**Kick-off: M18 inductive proximity sensor**

Our conveyor and machine-building customers need a cylindrical sensor that detects steel parts and machine slides without touching them. It counts pieces and reports end positions, often where there are chips, oil and wash-down. We plan 200,000 a year. It is a mid-priced product: cost matters, but a line stopped by a dead sensor matters more.

**Mounting**
- M18 x 1 body to IEC 60947-5-2, passing existing 18.5 mm bracket holes, with the face allowed to sit level with surrounding steel.
- Brackets are typically 5 mm thick, with a flat seat 32 mm across. The fitter needs 15 mm of adjustment.
- Tightened with a 24 mm spanner, to as much as 60 N m. It must not work loose under vibration.
- No longer than 65 mm without the free cable, and no heavier than 75 g without cable, because many ride on moving slides.

**Sensing and output**
- Rated range 8 mm, within 10%, on the standard 24 x 24 x 1 mm steel target.
- 400 operations a second.
- 10 to 30 V DC, three-wire PNP, normally open, 200 mA, losing less than 3 V.
- Survives reversed connections, a shorted output and 1 kV surges.
- Output state visible from any side.

**Environment**
- -25 to 70 °C, IP67, and wash-down jets of up to 100 bar.
- Fixed 5 m lead: our stock three-core PVC cable, 6 mm across, give or take 0.2 mm. It must stand a 40 N pull and repeated bending at the sensor.

We have machining, presswork, plastics and electronics assembly in house. Regular suppliers cover castings, extrusions, springs, rubber, ceramics, windings, plating, labels and cable. Failed units are replaced, not repaired.

**Design reasoning**

### What 8 mm and 60 N m demand

Two demands pull against each other. Range wants the widest possible coil behind the thinnest possible face. Tightening wants metal under the thread. An M18 x 1 thread leaves a root of about 16.7 mm once it is cut slightly small for plating, so coil, plastic and metal share that diameter.

With a friction factor of 0.2, 60 N m pulls the body with 60 / (0.2 x 0.018) = 16.7 kN. The fitter may clamp anywhere along the thread, so the section must hold almost up to the face. I enter 70 N m and a 50 N cable pull as design loads, to see what lies beyond the brief.

### A short metal barrel with a plastic tail

The barrel is 38 mm long and a plastic clamp brings the total to 55.3 mm. The alternative is a metal body over the full length. Carrying the 18 mm outside and 12.5 mm bore on for another 17.3 mm adds about 19 g of brass and takes the sensor from about 60 g to 79 g, over the limit. A thinner extension would save mass, but would still need a window for the lamps and a cable entry. The translucent tail does both jobs.

The thread is 34 mm long. Two 4 mm nuts, a washer standing 2.6 mm high, a 5 mm bracket and 15 mm of adjustment need 30.6 mm.

### Brass to carry the pull and screen the coil

The barrel is C360 brass, turned from tube and nickel plated. Its bore is 14 mm around the coil, which leaves 65 mm² under the thread: 16.7 kN / 65 mm² = 256 MPa. The 15 mm bore that the cable clamp needs would leave only 42 mm² and 395 MPa, above the brass's yield of about 310 MPa, so it is kept to the last 6 mm.

Stainless steel would be stronger. But the field at 613 kHz enters brass only about 0.17 mm deep, against roughly 0.55 mm in stainless, which would waste more of the coil's energy.

The nuts are turned from 24 mm hexagon bar in the same brass. Between them sits a zinc-plated steel washer with 12 inner teeth twisted by 22°. Thread adhesive would also resist loosening, but would have to be renewed at each adjustment.

### The widest coil behind a 0.8 mm face

One moulded PBT cup forms the sensing face and its skirt. A separate disc with a 1 mm sealing ring in its rim would need a 1.4 mm groove between two 0.6 mm walls. At 2.6 mm thick, it would push the core 1.8 mm further from the target. The cup has no joint in the face.

A flange 15.4 mm across seats in a recess in the barrel. Two rings on the skirt, 14.1 mm across, press into the 14 mm bore. They start 10.4 mm from the face, behind the first resin fill at 7.8 mm, so the hollow skirt can give.

The MnZn ferrite core is open at the front and is pressed, sintered and ground. Thirty turns of 0.4 mm litz sit on a PA6 bobbin in five layers of six. About 25 µH with 2.7 nF gives 613 kHz.

### Finding a few per cent of loss

I estimate that the standard target at 8 mm adds only about 4.5% to the coil's loss. Scatter in ferrite, resin and position can hide that. Resistors chosen before potting would miss the effect of the resin and barrel. So a small controller stores its on and off thresholds after potting, taught through the output wire. It is to read the coil every 0.1 ms, 25 times in each cycle at 400 Hz.

The electronics sit on one board, 30.4 mm long and 9.4 mm wide. Discs across the bore would offer about 100 mm² a side, so three would be needed to match it, with joints between them. The board's tongue stands in a groove in the core, and two tinned brass pins join it to the coil.

A copper foil tube screens the front of the board. It is open along one seam, because a closed tube would act as a shorted turn. Polyimide film keeps it off the barrel. The board also carries a reverse diode, surge suppressors and a current-limited PNP output.

### Keeping water out and the cable in

The clamp is moulded in TPU and pressed 0.2 mm tight into the barrel. A bought 13 x 1 mm O-ring seals it there, and a 5.6 x 1.2 mm ring seals the cable. Both are nitrile.

A screwed gland could fit within 65 mm, but it can be undone and tends to twist the cable. Instead, a PBT ring is moulded onto the grooved sheath. Its three barbs give 17.5 mm² of bearing, so 50 N makes 2.9 MPa. The ring seats in a funnel in the clamp and its bead is locked in resin. The resin in turn is caught behind the barrel's step from 14 to 12.5 mm, so the pull doesn't reach the solder.

Behind the seal, four rows of slots with crossed bridges let the tail bend in every direction. The lamps, one on each side of the board, sit about 3 mm inside the barrel and shine through clear resin into the clamp.

### Shapes that suit 200,000 a year

That volume pays for moulds, press tools and bar-fed lathes. The main moulded bores have 0.6° of draft. The cup and bobbin need side jaws, and the clamp's slots open along the mould's pull. The core's slots run straight through, so it can be pressed. It lies loose in the cup, since sintered sizes scatter.

### Building from the face backwards

1. Press the pins into the bobbin, wind the coil and solder its ends.
2. Glue bobbin and board into the core, solder the pins, then fit shield and sleeve.
3. Seat this head in the cup and pour the first resin.
4. Mould the anchor on the cable, thread on seal, barrel and clamp in that order, and solder the cores.
5. Press in the cup, then the clamp with its O-ring. The anchor pushes the cable seal home.
6. Inject the body resin through the clamp's port under vacuum and cure it.
7. Teach the thresholds, test, and run on nut, washer and nut.

### Check against the brief

- **Length, 65 mm:** met, 55.3 mm.
- **Mass, 75 g:** met, about 60 g.
- **18.5 mm hole, M18 x 1, 24 mm spanner:** met; nothing on the body exceeds 18 mm.
- **32 mm seat:** met; the washer is 29 mm across.
- **15 mm adjustment:** met, about 17 mm on full thread in a 5 mm bracket. At the rear end of that travel the rear nut and the parts it clamps cover nearly all of the barrel's spanner flats, so the fitter must hold the other nut instead.
- **60 N m:** missed with oiled threads, and to be tested dry. Torsion raises the 256 MPa to about 280 MPa. With oil and a friction factor of 0.15, the pull is 22 kN and tension alone 342 MPa, past yield. At 70 N m tension alone is 300 MPa and torsion takes it past yield, so there is no real reserve. The barrel needs a thicker wall under the thread or a stronger metal.
- **Vibration:** to be tested. The washer's teeth are soft DC01 steel, which the spanner presses flat; they may need hardened spring steel.
- **8 mm within 10%:** to be tested. Mounting shifts the range: I estimate 7.3 mm with a nut level with the face and 8.6 mm in a tapped steel block, both close to the limits. Heat comes on top: from 20 to 70 °C copper's resistance rises about 20%, against the target's 4.5%, so the thresholds need a temperature correction, still to be worked out.
- **400 operations a second:** to be tested.
- **10 to 30 V, 200 mA, under 3 V lost:** to be tested; I estimate 2.3 V when cold.
- **Reversal, short circuit and surge:** to be tested.
- **Temperature, IP67 and jets:** to be tested. The filled port relies on the resin's bond to the TPU, and the cup on its press fit and resin; a leak at either calls for a rubber seal there.
- **Cable 6 mm, give or take 0.2 mm:** to be tested at the upper limit, where the sheath just fills the tail's 6.2 mm bore and the seal's 1.2 mm cord is squeezed to 0.8 mm, about a third. The clamp is threaded along the 5 m lead, so its bore may have to be widened.
- **40 N pull and bending:** to be tested, above all at 70 °C, when PVC softens.
- **Lamp visible all round:** to be tested, as the barrel covers the lamps themselves.
- **Cost:** not costed.

One risk lies in assembly: PA6 melts near 220 °C, so the coil pins must be soldered quickly.

design.py (build123d, millimetres) builds the pieces and their assembly, and ends with product, the parts list, where each made piece names the folder of its shop programs. Its other words: bodies: what moves as one, the first standing still; joins: how the copies of a body hold; joints: a tree, each at 0 in the pose drawn; after: joints that move first; holds_by: the pair that keeps a setting, or hand, or load; stops: copies that meet at the end of a range; cables: drawn only; order: each copy with the way it comes from, and how far; show: about six seconds of the product at work; stands: false if it is held, hung or bolted down; mounted: what a wall, door or bench holds; comes_out: pulls right out; along: threaded on before the wire is fixed; in_place: wound, tied or threaded where it sits; yearly: how many are made in a year; spec: the ratings, loads, sizes and flows of such a product; harnesses: wires and cables with their ends, holds and runs, cut to length.

FILE: design.py
"""M18 inductive proximity sensor: flush face, 8 mm range, PNP normally open, fixed cable."""
from math import atan2, ceil, cos, degrees, floor, hypot, radians, sin, tan

from build123d import *


# Every piece lies along x, which runs from the sensing face to the cable.
LENGTH = 55.3
DRAFT_ANGLE = 0.6
DRAFT = tan(radians(DRAFT_ANGLE))
CUP_PRESS, CLAMP_PRESS, PLAY = 0.1, 0.2, 0.1  # interference of the hard cup and the soft clamp, and room in loose fits

# Barrel: M18 x 1 (ISO 261) body to IEC 60947-5-2, for a bracket hole of 18.5
THREAD_D, PITCH, THREAD_L = 18, 1, 34
BARREL_L, BAND_D = 38, 16.5
THREAD_CHAMFER, EDGE, RECESS_D = 0.65, 0.2, 15.7
FLATS_AF, FLATS_L, FLATS_ROLL = 17, 8, -15
TUBE_BORE, CLAMP_SEAT_D = 12.5, 15
CUP_SEAT_D, CUP_SEAT_L, TAPER_L = 14, 14.3, 1.3
LEAD_L, LEAD_H = 0.7, 0.25  # lead-ins for the cup's rings and the O-ring

# Nuts for a 24 mm spanner (ISO 272), and the washer between them
NUT_AF, NUT_T, NUT_CHAMFER, NUT_X = 24, 4, 30, 9
NUT_CORNER_R = NUT_AF / 2 / cos(radians(30))
WASHER_D, WASHER_T, TOOTH_ROOT_D = 29, 1.2, 25.4
WASHER_BORE, TEETH, TOOTH_W, TOOTH_FILLET = 18.4, 12, 3.2, 0.8
TWIST, TWIST_R, TWIST_L, WASHER_ROLL = 22, 11.6, 1.8, -8
TOOTH_STATIONS = [(TWIST_R, 0), (TWIST_R - TWIST_L, TWIST), (WASHER_BORE / 2, TWIST)]
WASHER_H = TOOTH_W * tan(radians(TWIST)) + WASHER_T / cos(radians(TWIST))  # finger tight; a spanner presses the teeth flat

# Coil cup
FACE_D, DIMPLE_D, DIMPLE_L = 15.4, 1.2, 0.1
CUP_D, CUP_L, CUP_WALL, FLANGE_L = 13.8, 14, 0.8, 1  # the face's flange seats in the barrel's recess
RING_XS, RING_W = (11.2, 13), 0.8  # press rings on the hollow skirt; the front one is unbroken and dams the resin
VENT_W = 4  # gaps in the rear ring let the resin in between the rings

# Sensing head
CORE_D, CORE_L, SKIRT_BORE, POST_D, WINDOW_L = 12, 5.7, 10, 4, 4
GROOVE_L, CORE_SLOT_W, CORE_SLOT_R, CORE_SLOT_FILLET = 0.7, 3.2, 2.8, 0.8
BOBBIN_WALL, BOSS_D, LEAD_SLOT_W = 0.6, 1.8, 1
LITZ_D, LAYERS, LAYER_TURNS, WRAP_L = 0.4, 5, 6, 0.8
PIN_W, PIN_L, PIN_Y, PIN_HOLE_D = 0.6, 5.5, 3.6, 0.65  # the square pin's corners bite into the round, blind hole
BOBBIN_L, BOBBIN_BORE, CHEEK_D = WINDOW_L - 2 * PLAY, POST_D + 3 * PLAY, SKIRT_BORE - 3 * PLAY
COIL_BORE, COIL_L = BOBBIN_BORE + 2 * BOBBIN_WALL, BOBBIN_L - 2 * BOBBIN_WALL
COIL_D, BOSS_L = COIL_BORE + 2 * LAYERS * LITZ_D, CORE_L - WINDOW_L
PIN_X, CORE_BACK = CUP_WALL + WINDOW_L, CUP_WALL + CORE_L
BOBBIN_X = PIN_X - BOBBIN_L

# Board and shield
BOARD_T, BOARD_W, BOARD_L, BOARD_TOP = 0.8, 9.4, 30.4, -1.7  # the cable's cores pass straight over its end
TONGUE_W, TONGUE_L, BOARD_FILLET = 4.6, 2.2, 0.6  # the tongue stands in the core's groove, between the wrapped pins
TAIL_W, TAIL_L, CABLE_PAD_X = 7, 5, 25.8  # the tail clears the clamp by 1.3 however that is turned
SHIELD_D, SHIELD_L, SHIELD_WRAP, FOIL = 11.3, 12, 345, 0.1
SLEEVE_BORE, SLEEVE_D, SLEEVE_L = 11.6, 11.8, 15  # polyimide film keeps the shield off the barrel
TAB_Y, TAB_W, TAB_BEND, TAB_LEAN = 3.2, 2.4, 0.2, 12
RESIN_X = 7.8  # level of the first resin fill
BOARD_X, BOARD_MID, PIN_Z = CORE_BACK - GROOVE_L, BOARD_TOP - BOARD_T / 2, BOARD_TOP + PIN_W / 2
KNEE_Y = (SHIELD_D / 2 + BOARD_TOP * sin(radians(TAB_LEAN))) / cos(radians(TAB_LEAN))
PIN_PLACES, PIN_R = [(side * PIN_Y, PIN_Z) for side in (-1, 1)], hypot(PIN_Y, PIN_Z)
PINS_AT, TOWARD_PIN = [Pos(PIN_X, y, z) for y, z in PIN_PLACES], Rot(Z=degrees(atan2(PIN_Z, PIN_Y)))
CORE_AT, BOBBIN_AT, COIL_AT = Pos(CUP_WALL, 0, 0), Pos(BOBBIN_X, 0, 0), Pos(BOBBIN_X + BOBBIN_WALL, 0, 0)
BOARD_AT, SHIELD_AT = Pos(BOARD_X, 0, BOARD_TOP - BOARD_T), Pos(CORE_BACK, 0, 0)

# Parts on the board: the room of each package, then package, x, y and angle of each part
PACKAGES = {"0402": (1.6, 0.7, 0.9), "0603": (2.5, 1, 0.9), "0805": (3, 1.5, 1.3), "1206": (4.1, 1.8, 0.9),
            "SOD-523": (2, 1, 2.5), "SOD-323": (2.7, 1.4, 2.5), "SMF": (4.2, 1.9, 2.5),
            "SC-70": (2.7, 2.2, 1.8), "SOT-23": (3.4, 2.9, 1.8), "SOT-89": (5.2, 4.5, 1.6), "QFN": (3.8, 3.8, 1.8), "pad": (1, 1, 0.05)}
TOP_PARTS = {
    "R4": ("0402", 1.6, 0, 90), "R2": ("0402", 3.8, -1.9, 180), "Q1": ("SC-70", 3.9, 0.3, 90), "R3": ("0402", 5.9, 1.8, 90),
    "C1": ("0603", 6.9, -3.5, 0), "Q2": ("SC-70", 7, -1.2, 0), "C5": ("0603", 8.1, 2, 90), "C4": ("0805", 10.6, -3.1, 180),
    "U2": ("SOT-23", 10.7, 0.3, 270), "R16": ("0603", 14, -3.2, 180), "D2": ("SMF", 14, 0.2, 90), "D1": ("SOD-323", 16.7, -2.7, 90),
    "D6": ("SMF", 16.7, 1.4, 90), "D3": ("0402", 29.2, -2.6, 180)}
BOTTOM_PARTS = {
    "R1": ("0402", 4.3, 1.3, 0), "Q3": ("SC-70", 4.5, -1.2, 270), "R5": ("0402", 4.6, -3.7, 0), "R6": ("0402", 5.2, 3.1, 90),
    "C2": ("0402", 6.6, 3.2, 90), "R8": ("0402", 7.9, 3.2, 90), "C3": ("0402", 8.2, -3.3, 0), "U1": ("QFN", 8.5, -0.4, 90),
    "TP1": ("pad", 9.8, 3.3, 0), "R9": ("0402", 11.8, -2, 270), "R10": ("0402", 12.4, 3.7, 180), "Q4": ("SC-70", 12.9, 1.7, 0),
    "R14": ("0402", 13.5, -1.5, 180), "R7": ("0402", 13.5, -0.2, 180), "C7": ("0402", 14.2, -3.2, 90), "Q6": ("SC-70", 16.1, -0.2, 90),
    "R13": ("0402", 16.6, 2, 0), "R12": ("1206", 17.4, -3.1, 0), "R11": ("0402", 18.8, -1.4, 0), "Q5": ("SOT-89", 20.8, 1.7, 0),
    "Q7": ("SC-70", 21.8, -2.2, 0), "D5": ("SOD-523", 25.2, -1.8, 90), "R15": ("1206", 25.5, 0.9, 0), "D4": ("0402", 29.3, 0, 270)}

# Cable clamp, measured from the barrel's rear end
CLAMP_L, CLAMP_ROLL = LENGTH - BARREL_L, 50
COLLAR_D, COLLAR_L, COLLAR_FILLET = 11.8, 5, 0.8
CONE_D, NECK_D, NECK_X, TIP_D = 10, 8.2, 9.6, 7.8
SLOTS, SLOT_X, SLOT_PITCH, SLOT_W, BRIDGE_W = 4, 8.8, 2.1, 0.9, 1.2
PAD_W, PAD_L, PAD_H, PORT_D, PORT_X = 3.2, 4, 0.2, 1.5, 2
SPIGOT_L, SPIGOT_BORE, END_WALL, COLLAR_BORE = 6, 11.2, 1.4, 9
ORING_BORE, CORD, GLAND_H, GLAND_W, GLAND_X = 13, 1, 0.8, 1.4, -3.2  # 15 to 25% squeeze
CABLE_D, CABLE_OUT, CABLE_RISE = 6, 70, 3  # the lead is 5 m long
SEAL_BORE, SEAL_CORD, SEAL_D, SEAL_W, SEAL_X = 5.6, 1.2, 7.8, 1.7, 4.2  # 15 to 30% squeeze on a sheath of 6 +-0.2
FUNNEL_ANGLE = 20  # leads the cable seal in, and then seats the anchor
ANCHOR_D, ANCHOR_L, BEAD_D, BEAD_L, NOSE_L = 7.6, 5, 8.4, 0.8, 1.2  # the bead locks in the resin
BARBS, BARB_PITCH, BARB_W, BARB_BORE, BARB_GAP = 3, 1.4, 0.5, 5.2, 1.5  # gaps in the barbs take the cable's twist
CABLE_BORE, ANCHOR_X, FUNNEL = CABLE_D + 2 * PLAY, SEAL_X - ANCHOR_L, 2 * tan(radians(FUNNEL_ANGLE))
FUNNEL_X, NOSE_D = SEAL_X - (COLLAR_BORE - SEAL_D) / FUNNEL, SEAL_D + FUNNEL * NOSE_L


def turned(*outline, mode=Mode.ADD):
    """Revolves an outline of (x, diameter) corners about the axis."""
    with BuildSketch(mode=Mode.PRIVATE) as section:
        Polygon(*[(x, d / 2) for x, d in outline], align=None)
    return revolve(section.sketch, Axis.X, mode=mode)


def across(x):
    return Plane.YZ.offset(x)


def make_barrel():
    seat_x, start_d = BARREL_L - SPIGOT_L, THREAD_D - 2 * THREAD_CHAMFER
    with BuildPart() as barrel:
        turned((0, 0), (0, start_d), (THREAD_CHAMFER, THREAD_D), (THREAD_L - (THREAD_D - BAND_D) / 2, THREAD_D),
               (THREAD_L, BAND_D), (BARREL_L - EDGE, BAND_D), (BARREL_L, BAND_D - 2 * EDGE), (BARREL_L, 0))
        turned((0, 0), (0, RECESS_D), (FLANGE_L, RECESS_D), (FLANGE_L, CUP_SEAT_D + 2 * LEAD_H),
               (FLANGE_L + LEAD_L, CUP_SEAT_D), (CUP_SEAT_L, CUP_SEAT_D), (CUP_SEAT_L + TAPER_L, TUBE_BORE),
               (seat_x, TUBE_BORE), (seat_x, CLAMP_SEAT_D), (BARREL_L - LEAD_L, CLAMP_SEAT_D),
               (BARREL_L, CLAMP_SEAT_D + 2 * LEAD_H), (BARREL_L, 0), mode=Mode.SUBTRACT)
        with BuildSketch(across(THREAD_L)):  # spanner flats
            with PolarLocations(FLATS_AF / 2, 2, start_angle=90):
                Rectangle(THREAD_D, THREAD_D, align=(Align.MIN, Align.CENTER))
        extrude(amount=-FLATS_L, mode=Mode.SUBTRACT)
    return barrel.part


def make_nut():
    with BuildPart() as nut:
        with BuildSketch(across(0)):
            RegularPolygon(NUT_CORNER_R, 6)
            Circle(THREAD_D / 2, mode=Mode.SUBTRACT)
        extrude(amount=NUT_T)
        cone_d = NUT_AF + 2 * NUT_T / tan(radians(NUT_CHAMFER))
        turned((0, NUT_AF), (0, cone_d), (NUT_T, cone_d), mode=Mode.SUBTRACT)
    return nut.part


def tooth_section(r, twist):
    flank = TOOTH_W / 2
    rise, half = flank * tan(radians(twist)), WASHER_T / 2 / cos(radians(twist))
    with BuildSketch(Plane.XY.offset(r)) as section:
        Polygon((-rise - half, -flank), (half - rise, -flank), (rise + half, flank), (rise - half, flank), align=None)
    return section.sketch.face()


def make_washer():
    tooth = loft([tooth_section(*station) for station in TOOTH_STATIONS], ruled=True)
    with BuildPart() as washer:
        with BuildSketch(across(0)):
            Circle(WASHER_D / 2)
            Circle(TOOTH_ROOT_D / 2, mode=Mode.SUBTRACT)
            with PolarLocations(TOOTH_ROOT_D / 2, TEETH):
                Rectangle(TOOTH_ROOT_D - 2 * TWIST_R, TOOTH_W)
        extrude(amount=WASHER_T / 2, both=True)
        fillet(washer.edges().filter_by(Axis.X).group_by(SortBy.DISTANCE)[1], TOOTH_FILLET)
        with Locations(*[Rot(X=k * 360 / TEETH) for k in range(TEETH)]):
            add(tooth)
    return washer.part


def cup_bore(x):
    return x, CUP_D - 2 * CUP_WALL + 2 * DRAFT * (x - CUP_WALL)


def make_cup():
    tight_d = CUP_SEAT_D + CUP_PRESS
    with BuildPart() as cup:
        for x in RING_XS:
            turned((x - RING_W, CUP_D), (x - RING_W / 2, tight_d), (x + RING_W / 2, tight_d), (x + RING_W, CUP_D))
        with Locations((RING_XS[1], 0, 0)):
            Box(2 * RING_W + PLAY, THREAD_D, VENT_W, mode=Mode.SUBTRACT)
        turned((0, 0), (0, FACE_D), (FLANGE_L, FACE_D), (FLANGE_L, CUP_D), (CUP_L, CUP_D), cup_bore(CUP_L), cup_bore(CUP_WALL), (CUP_WALL, 0))
        fillet(cup.edges().sort_by(Axis.X)[0], EDGE)
        turned((0, 0), (0, DIMPLE_D), (DIMPLE_L, DIMPLE_D - 2 * DIMPLE_L), (DIMPLE_L, 0), mode=Mode.SUBTRACT)  # sunk gate mark
    return cup.part


def make_core():
    with BuildPart() as core:
        turned((0, 0), (0, POST_D), (WINDOW_L, POST_D), (WINDOW_L, SKIRT_BORE), (0, SKIRT_BORE), (0, CORE_D), (CORE_L, CORE_D), (CORE_L, 0))
        with BuildSketch(across(CORE_L)):  # groove for the board
            with Locations((0, BOARD_MID)):
                Rectangle(THREAD_D, BOARD_T + 2 * PLAY)
        extrude(amount=-GROOVE_L, mode=Mode.SUBTRACT)
        with BuildSketch(across(0)):  # open slots for the bobbin's bosses and the winding's ends
            with Locations(TOWARD_PIN * Pos(CORE_SLOT_R, 0)):
                RectangleRounded(CORE_D, CORE_SLOT_W, CORE_SLOT_FILLET, align=(Align.MIN, Align.CENTER))
            mirror(about=Plane.YZ)
        extrude(amount=CORE_L, mode=Mode.SUBTRACT)
    return core.part


def make_bobbin():
    with BuildPart() as bobbin:
        turned((0, BOBBIN_BORE), (0, CHEEK_D), (BOBBIN_L, CHEEK_D), (BOBBIN_L, BOBBIN_BORE - 2 * DRAFT * BOBBIN_L))
        with BuildSketch(across(BOBBIN_WALL)):  # room for the winding
            Circle(SKIRT_BORE / 2)
            Circle(COIL_BORE / 2, mode=Mode.SUBTRACT)
        extrude(amount=COIL_L, mode=Mode.SUBTRACT)
        with BuildSketch(across(BOBBIN_L)):  # slots lead the winding's ends out beside the bosses
            with Locations(TOWARD_PIN * Pos(COIL_BORE / 2, (BOSS_D + PLAY) / 2)):
                Rectangle(CHEEK_D, LEAD_SLOT_W, align=Align.MIN)
            mirror(about=Plane.YZ)
        extrude(amount=-BOBBIN_WALL, mode=Mode.SUBTRACT)
        with BuildSketch(across(BOBBIN_L)):  # bosses keep the pins off the ferrite
            with Locations(*PIN_PLACES):
                Circle(BOSS_D / 2)
        extrude(amount=BOSS_L, taper=DRAFT_ANGLE)
        with Locations(across(BOBBIN_L + BOSS_L)), Locations(*PIN_PLACES):
            Hole(PIN_HOLE_D / 2, BOSS_L)
    return bobbin.part


def make_coil():
    beside, wrap_x = (BOSS_D + LITZ_D) / 2 + PLAY, COIL_L + BOBBIN_WALL + BOSS_L + PLAY
    with BuildPart() as coil:
        turned((0, COIL_BORE), (0, COIL_D), (COIL_L, COIL_D), (COIL_L, COIL_BORE))
        with BuildSketch(across(COIL_L)):  # the ends run out beside the bosses
            with Locations(TOWARD_PIN * Pos(PIN_R, beside)):
                Circle(LITZ_D / 2)
            mirror(about=Plane.YZ)
        extrude(amount=wrap_x - COIL_L)
        with BuildSketch(across(wrap_x)):  # and are wrapped twice round the pins
            with Locations(TOWARD_PIN * Pos(PIN_R, 0)):
                Circle(PIN_W / 2 + LITZ_D)
                SlotCenterPoint((0, beside / 2), (0, beside), LITZ_D)
            mirror(about=Plane.YZ)
            with Locations(*PIN_PLACES):
                Rectangle(PIN_W, PIN_W, mode=Mode.SUBTRACT)
        extrude(amount=WRAP_L)
    return coil.part


def make_pin():
    with BuildPart() as pin:
        with BuildSketch(across(0)):
            Rectangle(PIN_W, PIN_W)
        extrude(amount=PIN_L)
    return pin.part


def make_board():
    tail_x = BOARD_L - TAIL_L
    with BuildPart() as board:
        with BuildSketch() as outline:
            for start, end, width in ((0, TONGUE_L, TONGUE_W), (TONGUE_L, tail_x, BOARD_W), (tail_x, BOARD_L, TAIL_W)):
                with Locations((start, 0)):
                    Rectangle(end - start, width, align=(Align.MIN, Align.CENTER))
            steps = outline.vertices().group_by(Axis.X)[1:3]
            fillet([corner for step in steps for corner in step.sort_by(Axis.Y)[1:3]], BOARD_FILLET)
        extrude(amount=BOARD_T)
    return board.part


def make_shield():
    seam = Plane.XY.rotated((-TAB_LEAN, 0, 0))
    with BuildPart() as shield:
        with BuildSketch(seam):
            with Locations((0, SHIELD_D / 2)):
                Rectangle(SHIELD_L, FOIL, align=(Align.MIN, Align.MAX))
        revolve(axis=Axis.X, revolution_arc=SHIELD_WRAP)  # the open seam keeps it from being a shorted turn
        with BuildSketch(across(SHIELD_L)):  # the ground tab stands out behind the tube, where the iron reaches it
            with BuildLine():
                foot_z, inset = BOARD_TOP + FOIL / 2, FOIL / 2 * tan(radians(45 - TAB_LEAN / 2))
                edge = Vector((SHIELD_D - FOIL) / 2, 0).rotate(Axis.Z, -TAB_LEAN)
                FilletPolyline((TAB_Y, foot_z), (KNEE_Y - inset, foot_z), edge, radius=TAB_BEND + FOIL / 2)
            trace(line_width=FOIL)
        extrude(amount=TAB_W, both=True)
    return shield.part


def make_sleeve():
    with BuildPart() as sleeve:
        turned((0, SLEEVE_BORE), (0, SLEEVE_D), (SLEEVE_L, SLEEVE_D), (SLEEVE_L, SLEEVE_BORE))
    return sleeve.part


def clamp_hollow():
    """Outline of the room inside the clamp, as far as the funnel."""
    return [(-SPIGOT_L, SPIGOT_BORE + 2 * DRAFT * SPIGOT_L), (-END_WALL, SPIGOT_BORE),
            (-END_WALL, COLLAR_BORE + 2 * DRAFT * (END_WALL + FUNNEL_X)), (FUNNEL_X, COLLAR_BORE)]


def clamp_bores():
    seal_end = SEAL_X + SEAL_W
    with BuildPart() as bores:
        turned((-SPIGOT_L, 0), *clamp_hollow(), (SEAL_X, SEAL_D), (seal_end, SEAL_D),
               (seal_end, CABLE_BORE + 2 * DRAFT * (CLAMP_L - seal_end)), (CLAMP_L, CABLE_BORE), (CLAMP_L, 0))
    return bores.part


def make_clamp():
    pilot_d, tight_d = CLAMP_SEAT_D - LEAD_H, CLAMP_SEAT_D + CLAMP_PRESS
    root_d = CLAMP_SEAT_D + CLAMP_PRESS / 2 - 2 * GLAND_H  # the gland's floor sinks as the spigot is pressed in
    gland_from, gland_to, bores = GLAND_X - GLAND_W / 2, GLAND_X + GLAND_W / 2, clamp_bores()
    with BuildPart() as clamp:
        turned((-SPIGOT_L, 0), (-SPIGOT_L, pilot_d), (LEAD_L - SPIGOT_L, tight_d), (gland_from, tight_d), (gland_from, root_d),
               (gland_to, root_d), (gland_to, tight_d), (0, tight_d), (0, COLLAR_D), (COLLAR_L, COLLAR_D),
               (COLLAR_L, CONE_D), (NECK_X, NECK_D), (CLAMP_L, TIP_D), (CLAMP_L, 0))
        rims = clamp.edges().filter_by(GeomType.CIRCLE).group_by(Axis.X)
        fillet(rims[-3].sort_by(SortBy.RADIUS)[-1], COLLAR_FILLET)
        fillet(clamp.edges().sort_by(Axis.X)[-1], EDGE)
        fillet(clamp.edges().filter_by(GeomType.CIRCLE).group_by(Axis.X).group(0).sort_by(SortBy.RADIUS)[0], 2 * EDGE)
        add(bores, mode=Mode.SUBTRACT)
        for k in range(SLOTS):  # bending slots, their bridges crossed from row to row
            with BuildSketch(across(SLOT_X + k * SLOT_PITCH)):
                Circle(COLLAR_D / 2)
                Rectangle(BRIDGE_W, THREAD_D, rotation=90 * k, mode=Mode.SUBTRACT)
            extrude(amount=SLOT_W / 2, both=True, mode=Mode.SUBTRACT)
        top = Plane.XY.offset(COLLAR_D / 2 + PAD_H)
        with BuildSketch(top):  # seat for the resin nozzle
            Rectangle(PAD_L, PAD_W, align=(Align.MIN, Align.CENTER))
        extrude(amount=-3 * PAD_H)
        with Locations(top), Locations((PORT_X, 0)):
            Hole(PORT_D / 2, COLLAR_D / 2)
    return clamp.part


def anchor_flank():
    """Outline of the anchor, as far as the resin wets it."""
    return [(0, BEAD_D), (BEAD_L, BEAD_D), (BEAD_L, ANCHOR_D), (ANCHOR_L - NOSE_L, ANCHOR_D), (ANCHOR_L - NOSE_L, NOSE_D)]


def make_anchor():
    with BuildPart() as anchor:
        turned((0, CABLE_D), *anchor_flank(), (ANCHOR_L, SEAL_D), (ANCHOR_L, CABLE_D))
        with BuildSketch(*[across((k + 1) * BARB_PITCH) for k in range(BARBS)]):
            Circle(CABLE_BORE / 2)
            Circle(BARB_BORE / 2, mode=Mode.SUBTRACT)
            Rectangle(ANCHOR_D, BARB_GAP, mode=Mode.SUBTRACT)
        extrude(amount=-BARB_W)
    return anchor.part


def make_oring(bore, cord):
    with BuildPart() as ring:
        Torus((bore + cord) / 2, cord / 2)
    return ring.part


def embedded():
    """What the resin flows round."""
    bare = make_board()
    with BuildPart() as board:
        add(bare)
        for side, parts in ((1, TOP_PARTS), (-1, BOTTOM_PARTS)):
            for package, x, y, angle in parts.values():
                length, width, height = PACKAGES[package]
                with Locations((x, y, (BOARD_T + side * (BOARD_T + height)) / 2)):
                    Box(length, width, height, rotation=(0, 0, angle))
    return [BOARD_AT * board.part, SHIELD_AT * make_shield(), SHIELD_AT * make_sleeve(), *[at * make_pin() for at in PINS_AT]]


def make_head_resin():
    inserts = [CORE_AT * make_core(), BOBBIN_AT * make_bobbin(), COIL_AT * make_coil(), *embedded()]
    with BuildPart() as resin:
        turned((CUP_WALL, 0), cup_bore(CUP_WALL), cup_bore(RESIN_X), (RESIN_X, 0))
        add(inserts, mode=Mode.SUBTRACT)
    return resin.part


def make_body_resin():
    inserts = [make_cup(), *embedded()]
    with BuildPart() as resin:
        turned((RESIN_X, 0), (RESIN_X, CUP_D - CUP_WALL), (RING_XS[0], CUP_D - CUP_WALL), (RING_XS[0], CUP_SEAT_D),
               (CUP_SEAT_L, CUP_SEAT_D), (CUP_SEAT_L + TAPER_L, TUBE_BORE), (BARREL_L - SPIGOT_L, TUBE_BORE),
               *[(BARREL_L + x, d) for x, d in clamp_hollow()],
               *[(BARREL_L + ANCHOR_X + x, d) for x, d in reversed(anchor_flank())], (BARREL_L + ANCHOR_X, 0))
        with Locations((BARREL_L + PORT_X, 0, BEAD_D / 2)):  # plug in the port
            Cylinder(PORT_D / 2, (COLLAR_D - BEAD_D) / 2, align=(Align.CENTER, Align.CENTER, Align.MIN))
        add(inserts, mode=Mode.SUBTRACT)
    return resin.part


AXIS = Pos(0, 0, WASHER_D / 2)
INSIDE = AXIS * Rot(X=CLAMP_ROLL)
REAR = INSIDE * Pos(BARREL_L, 0, 0)

if __name__ == "__main__":
    nut, pin = make_nut(), make_pin()
    assembly = Compound(children=[
        AXIS * Rot(X=FLATS_ROLL) * make_barrel(),  # Barrel-1
        AXIS * Pos(NUT_X, 0, 0) * nut,  # Nut-1
        AXIS * Pos(NUT_X + 2 * NUT_T + WASHER_H, 0, 0) * Rot(Z=180) * nut,  # Nut-2
        AXIS * Pos(NUT_X + NUT_T + WASHER_H / 2, 0, 0) * Rot(X=WASHER_ROLL) * make_washer(),  # Toothed washer-1
        INSIDE * make_cup(),  # Coil cup-1
        INSIDE * CORE_AT * make_core(),  # Pot core-1
        INSIDE * BOBBIN_AT * make_bobbin(),  # Bobbin-1
        INSIDE * COIL_AT * make_coil(),  # Coil-1
        *[INSIDE * at * pin for at in PINS_AT],  # Coil pin
        INSIDE * BOARD_AT * make_board(),  # Circuit board-1
        INSIDE * SHIELD_AT * make_shield(),  # Noise shield-1
        INSIDE * SHIELD_AT * make_sleeve(),  # Insulating sleeve-1
        INSIDE * make_head_resin(),  # Head resin-1
        INSIDE * make_body_resin(),  # Body resin-1
        REAR * make_clamp(),  # Cable clamp-1
        REAR * Pos(ANCHOR_X, 0, 0) * make_anchor(),  # Anchor ring-1
        REAR * Pos(GLAND_X, 0, 0) * Rot(Y=90) * make_oring(ORING_BORE, CORD),  # O-ring-1
        REAR * Pos(SEAL_X + SEAL_W / 2, 0, 0) * Rot(Y=90) * make_oring(SEAL_BORE, SEAL_CORD),  # Cable seal-1
    ])


def on_axis(x):
    return [x, 0, WASHER_D / 2]


BACK, FRONT = [1, 0, 0], [-1, 0, 0]
GRIP_X = BARREL_L + ANCHOR_X + ANCHOR_L / 2
CORES = [("VIN", "brown"), ("OUT", "black"), ("GND", "blue")]
POTTED = ["Circuit board-1", "Noise shield-1", "Insulating sleeve-1"]
REAR_NUT_X, DEG_PER_MM = NUT_X + NUT_T + WASHER_H, 360 / PITCH
FORWARD, REARWARD = -NUT_X, floor(THREAD_L - REAR_NUT_X - NUT_T)  # nuts and washer can be set over the whole thread

product = {
    "name": "M18 inductive proximity sensor",
    "yearly": 200000,
    "pieces": {
        "Barrel": {"folder": "barrel", "material": "brass C360", "finish": "nickel",
                   "threads": [{"male": True, "d": THREAD_D, "pitch": PITCH, "from": [0, 0, 0], "to": [THREAD_L, 0, 0]}]},
        "Nut": {"folder": "nut", "material": "brass C360", "finish": "nickel",
                "threads": [{"male": False, "d": THREAD_D, "pitch": PITCH, "from": [0, 0, 0], "to": [NUT_T, 0, 0]}]},
        "Toothed washer": {"folder": "washer", "material": "steel DC01", "finish": "zinc steel"},
        "Coil cup": {"folder": "cup", "material": "PBT-GF30", "finish": "#ddd3c8 plastic"},
        "Pot core": {"folder": "core", "material": "ceramic ferrite MnZn", "finish": "dark grey ceramic"},
        "Bobbin": {"folder": "bobbin", "material": "PA6", "finish": "white plastic"},
        "Coil": {"folder": "coil", "material": "copper winding", "finish": "copper"},
        "Coil pin": {"folder": "pin", "material": "brass C260", "finish": "tin"},
        "Circuit board": {"folder": "board", "material": "FR4", "finish": "green plastic"},
        "Noise shield": {"folder": "shield", "material": "copper", "finish": "copper"},
        "Insulating sleeve": {"folder": "sleeve", "material": "insulation winding", "finish": "#c8862a plastic"},
        "Head resin": {"folder": "head_resin", "material": "cast epoxy", "finish": "clear"},
        "Body resin": {"folder": "body_resin", "material": "cast epoxy", "finish": "clear"},
        "Cable clamp": {"folder": "clamp", "material": "TPU", "finish": "translucent #e0d5d3 plastic"},  # Shore 65 D
        "Anchor ring": {"folder": "anchor", "material": "PBT-GF30", "finish": "light grey plastic"},
        "O-ring": {"bought": f"ORING {ORING_BORE}x{CORD}", "material": "rubber NBR"},
        "Cable seal": {"bought": f"ORING {SEAL_BORE}x{SEAL_CORD}", "material": "rubber NBR"},
    },
    "bodies": {"sensor": ["Barrel-1"], "front nut": ["Nut-1"], "rear nut": ["Nut-2"], "washer": ["Toothed washer-1"]},
    "joins": [
        ["Coil cup-1", "Barrel-1", "press"], ["Cable clamp-1", "Barrel-1", "press"],
        ["Coil-1", "Bobbin-1", "glue"], ["Bobbin-1", "Pot core-1", "glue"], ["Circuit board-1", "Pot core-1", "glue"],
        *[[f"Coil pin-{k}", other, how] for k in (1, 2)
          for other, how in (("Bobbin-1", "press"), ("Coil-1", "solder"), ("Circuit board-1", "solder"))],
        ["Noise shield-1", "Circuit board-1", "solder"],
        *[["Head resin-1", other, "glue"] for other in ("Coil cup-1", "Pot core-1", *POTTED)],
        *[["Body resin-1", other, "glue"] for other in ("Barrel-1", "Coil cup-1", "Cable clamp-1", "Anchor ring-1", "Head resin-1", *POTTED)],
    ],
    # Washer and rear nut also follow the front nut off over the face; past the thread's end the rear nut slides
    "joints": [
        {"name": "front nut", "type": "screw", "on": "sensor", "moves": "front nut", "at": on_axis(NUT_X), "axis": BACK, "pitch": PITCH,
         "range": [(FORWARD - NUT_T) * DEG_PER_MM, REARWARD * DEG_PER_MM], "after": {"rear nut": REARWARD * DEG_PER_MM, "washer.slide": REARWARD},
         "comes_out": True, "holds_by": ["Toothed washer-1", "Nut-1"]},
        {"name": "rear nut", "type": "screw", "on": "sensor", "moves": "rear nut", "at": on_axis(REAR_NUT_X), "axis": BACK, "pitch": PITCH,
         "range": [FORWARD * DEG_PER_MM, ceil(BARREL_L - REAR_NUT_X) * DEG_PER_MM], "after": {"front nut": FORWARD * DEG_PER_MM, "washer.slide": FORWARD},
         "comes_out": True, "holds_by": ["Toothed washer-1", "Nut-2"]},
        {"name": "washer", "type": "turn-slide", "on": "sensor", "moves": "washer", "at": on_axis(NUT_X + NUT_T), "axis": BACK,
         "range": [FORWARD, REARWARD], "after": {"front nut": FORWARD * DEG_PER_MM, "rear nut": REARWARD * DEG_PER_MM},
         "holds_by": ["Nut-1", "Toothed washer-1"]},
    ],
    # Nuts and washer meet wherever they are set, not only at the thread's ends
    "stops": [{"joint": "washer.slide", "at": FORWARD, "between": ["Toothed washer-1", "Nut-1"]},
              {"joint": "washer.slide", "at": REARWARD, "between": ["Toothed washer-1", "Nut-2"]},
              {"joint": "front nut", "at": REARWARD * DEG_PER_MM, "between": ["Nut-1", "Toothed washer-1"]},
              {"joint": "rear nut", "at": FORWARD * DEG_PER_MM, "between": ["Nut-2", "Toothed washer-1"]}],
    "harnesses": [{
        "name": "Lead", "after": "Anchor ring-1",
        "ends": {"pads": {"board": "Circuit board-1", "ref": "J1", "out": BACK},
                 "free": {"by": "open", "at": [LENGTH + CABLE_OUT, 0, WASHER_D / 2 + CABLE_RISE], "out": [-CABLE_OUT, 0, -CABLE_RISE]}},
        "holds": {"anchor": {"by": "Anchor ring-1", "at": on_axis(GRIP_X), "along": BACK}},  # the sheath runs on to the anchor's front face
        "runs": [["pads", GRIP_X - CABLE_PAD_X - 0.7, "anchor", LENGTH + CABLE_OUT - GRIP_X + PLAY, "free"]],
        "cables": [{"kind": "3x0.25 PVC cable", "d": CABLE_D, "from": "pads", "to": "free",
                    "cores": [[net, str(k), str(k), colour, 0.2] for k, (net, colour) in enumerate(CORES, 1)]}],
    }],
    "order": [
        {"put": ["Coil cup-1"]},
        {"group": "head", "steps": [
            {"put": ["Bobbin-1"]},
            {"put": ["Coil pin-1", "Coil pin-2"], "from": BACK, "travel": 5},
            {"put": ["Coil-1"], "in_place": "wound"},
            {"put": ["Pot core-1"], "from": BACK, "travel": 12},
            {"put": ["Circuit board-1"], "from": BACK, "travel": 8},
            {"put": ["Noise shield-1"], "from": BACK, "travel": 38},
            {"put": ["Insulating sleeve-1"], "from": BACK, "travel": 38}]},
        {"put": ["@head"], "from": BACK, "travel": 12},
        {"put": ["Head resin-1"], "in_place": "poured"},
        # The anchor is moulded on the cable, and seal, clamp and barrel are threaded on before the cores are soldered
        {"put": ["Anchor ring-1"], "from": BACK, "travel": 10},
        {"put": ["Cable seal-1"], "from": BACK, "travel": 10},
        {"put": ["Barrel-1"], "from": BACK, "travel": 48},
        {"group": "tail", "steps": [{"put": ["Cable clamp-1"]}, {"put": ["O-ring-1"], "from": FRONT, "travel": 6}]},
        {"put": ["@tail"], "from": BACK, "travel": 16},  # the press holds the cable, so the anchor pushes the seal through the funnel
        {"put": ["Body resin-1"], "in_place": "poured"},  # injected through the clamp's port under vacuum
        {"put": ["Nut-2"], "from": FRONT, "travel": 24},
        {"put": ["Toothed washer-1"], "from": FRONT, "travel": 20},
        {"put": ["Nut-1"], "from": FRONT, "travel": 16},
    ],
    "show": [{"move": {"rear nut": REARWARD * DEG_PER_MM}, "seconds": 1.3},
             {"move": {"front nut": REARWARD * DEG_PER_MM, "washer.slide": REARWARD}, "seconds": 1.3},
             {"move": {"front nut": 0, "washer.slide": 0, "rear nut": 0}, "seconds": 1.4},
             {"light": True, "seconds": 0.8}, {"light": False, "seconds": 0.5}, {"light": True, "seconds": 0.8}],
    "stands": False,
    "mounted": ["Barrel-1"],  # the machine's bracket is clamped between the nuts
    "spec": {"mates": [["Barrel-1", "sensor M18"]], "size": [LENGTH, WASHER_D, WASHER_D], "grams": 60,
             "volts": 24, "watts": 0.4, "ip": 67,  # 10 to 30 V, own draw without the 200 mA load, and IP69K too
             "loads": [{"joint": "front nut", "newton_metres": 70}, {"on": "Anchor ring-1", "newtons": 50, "way": BACK}]},
}
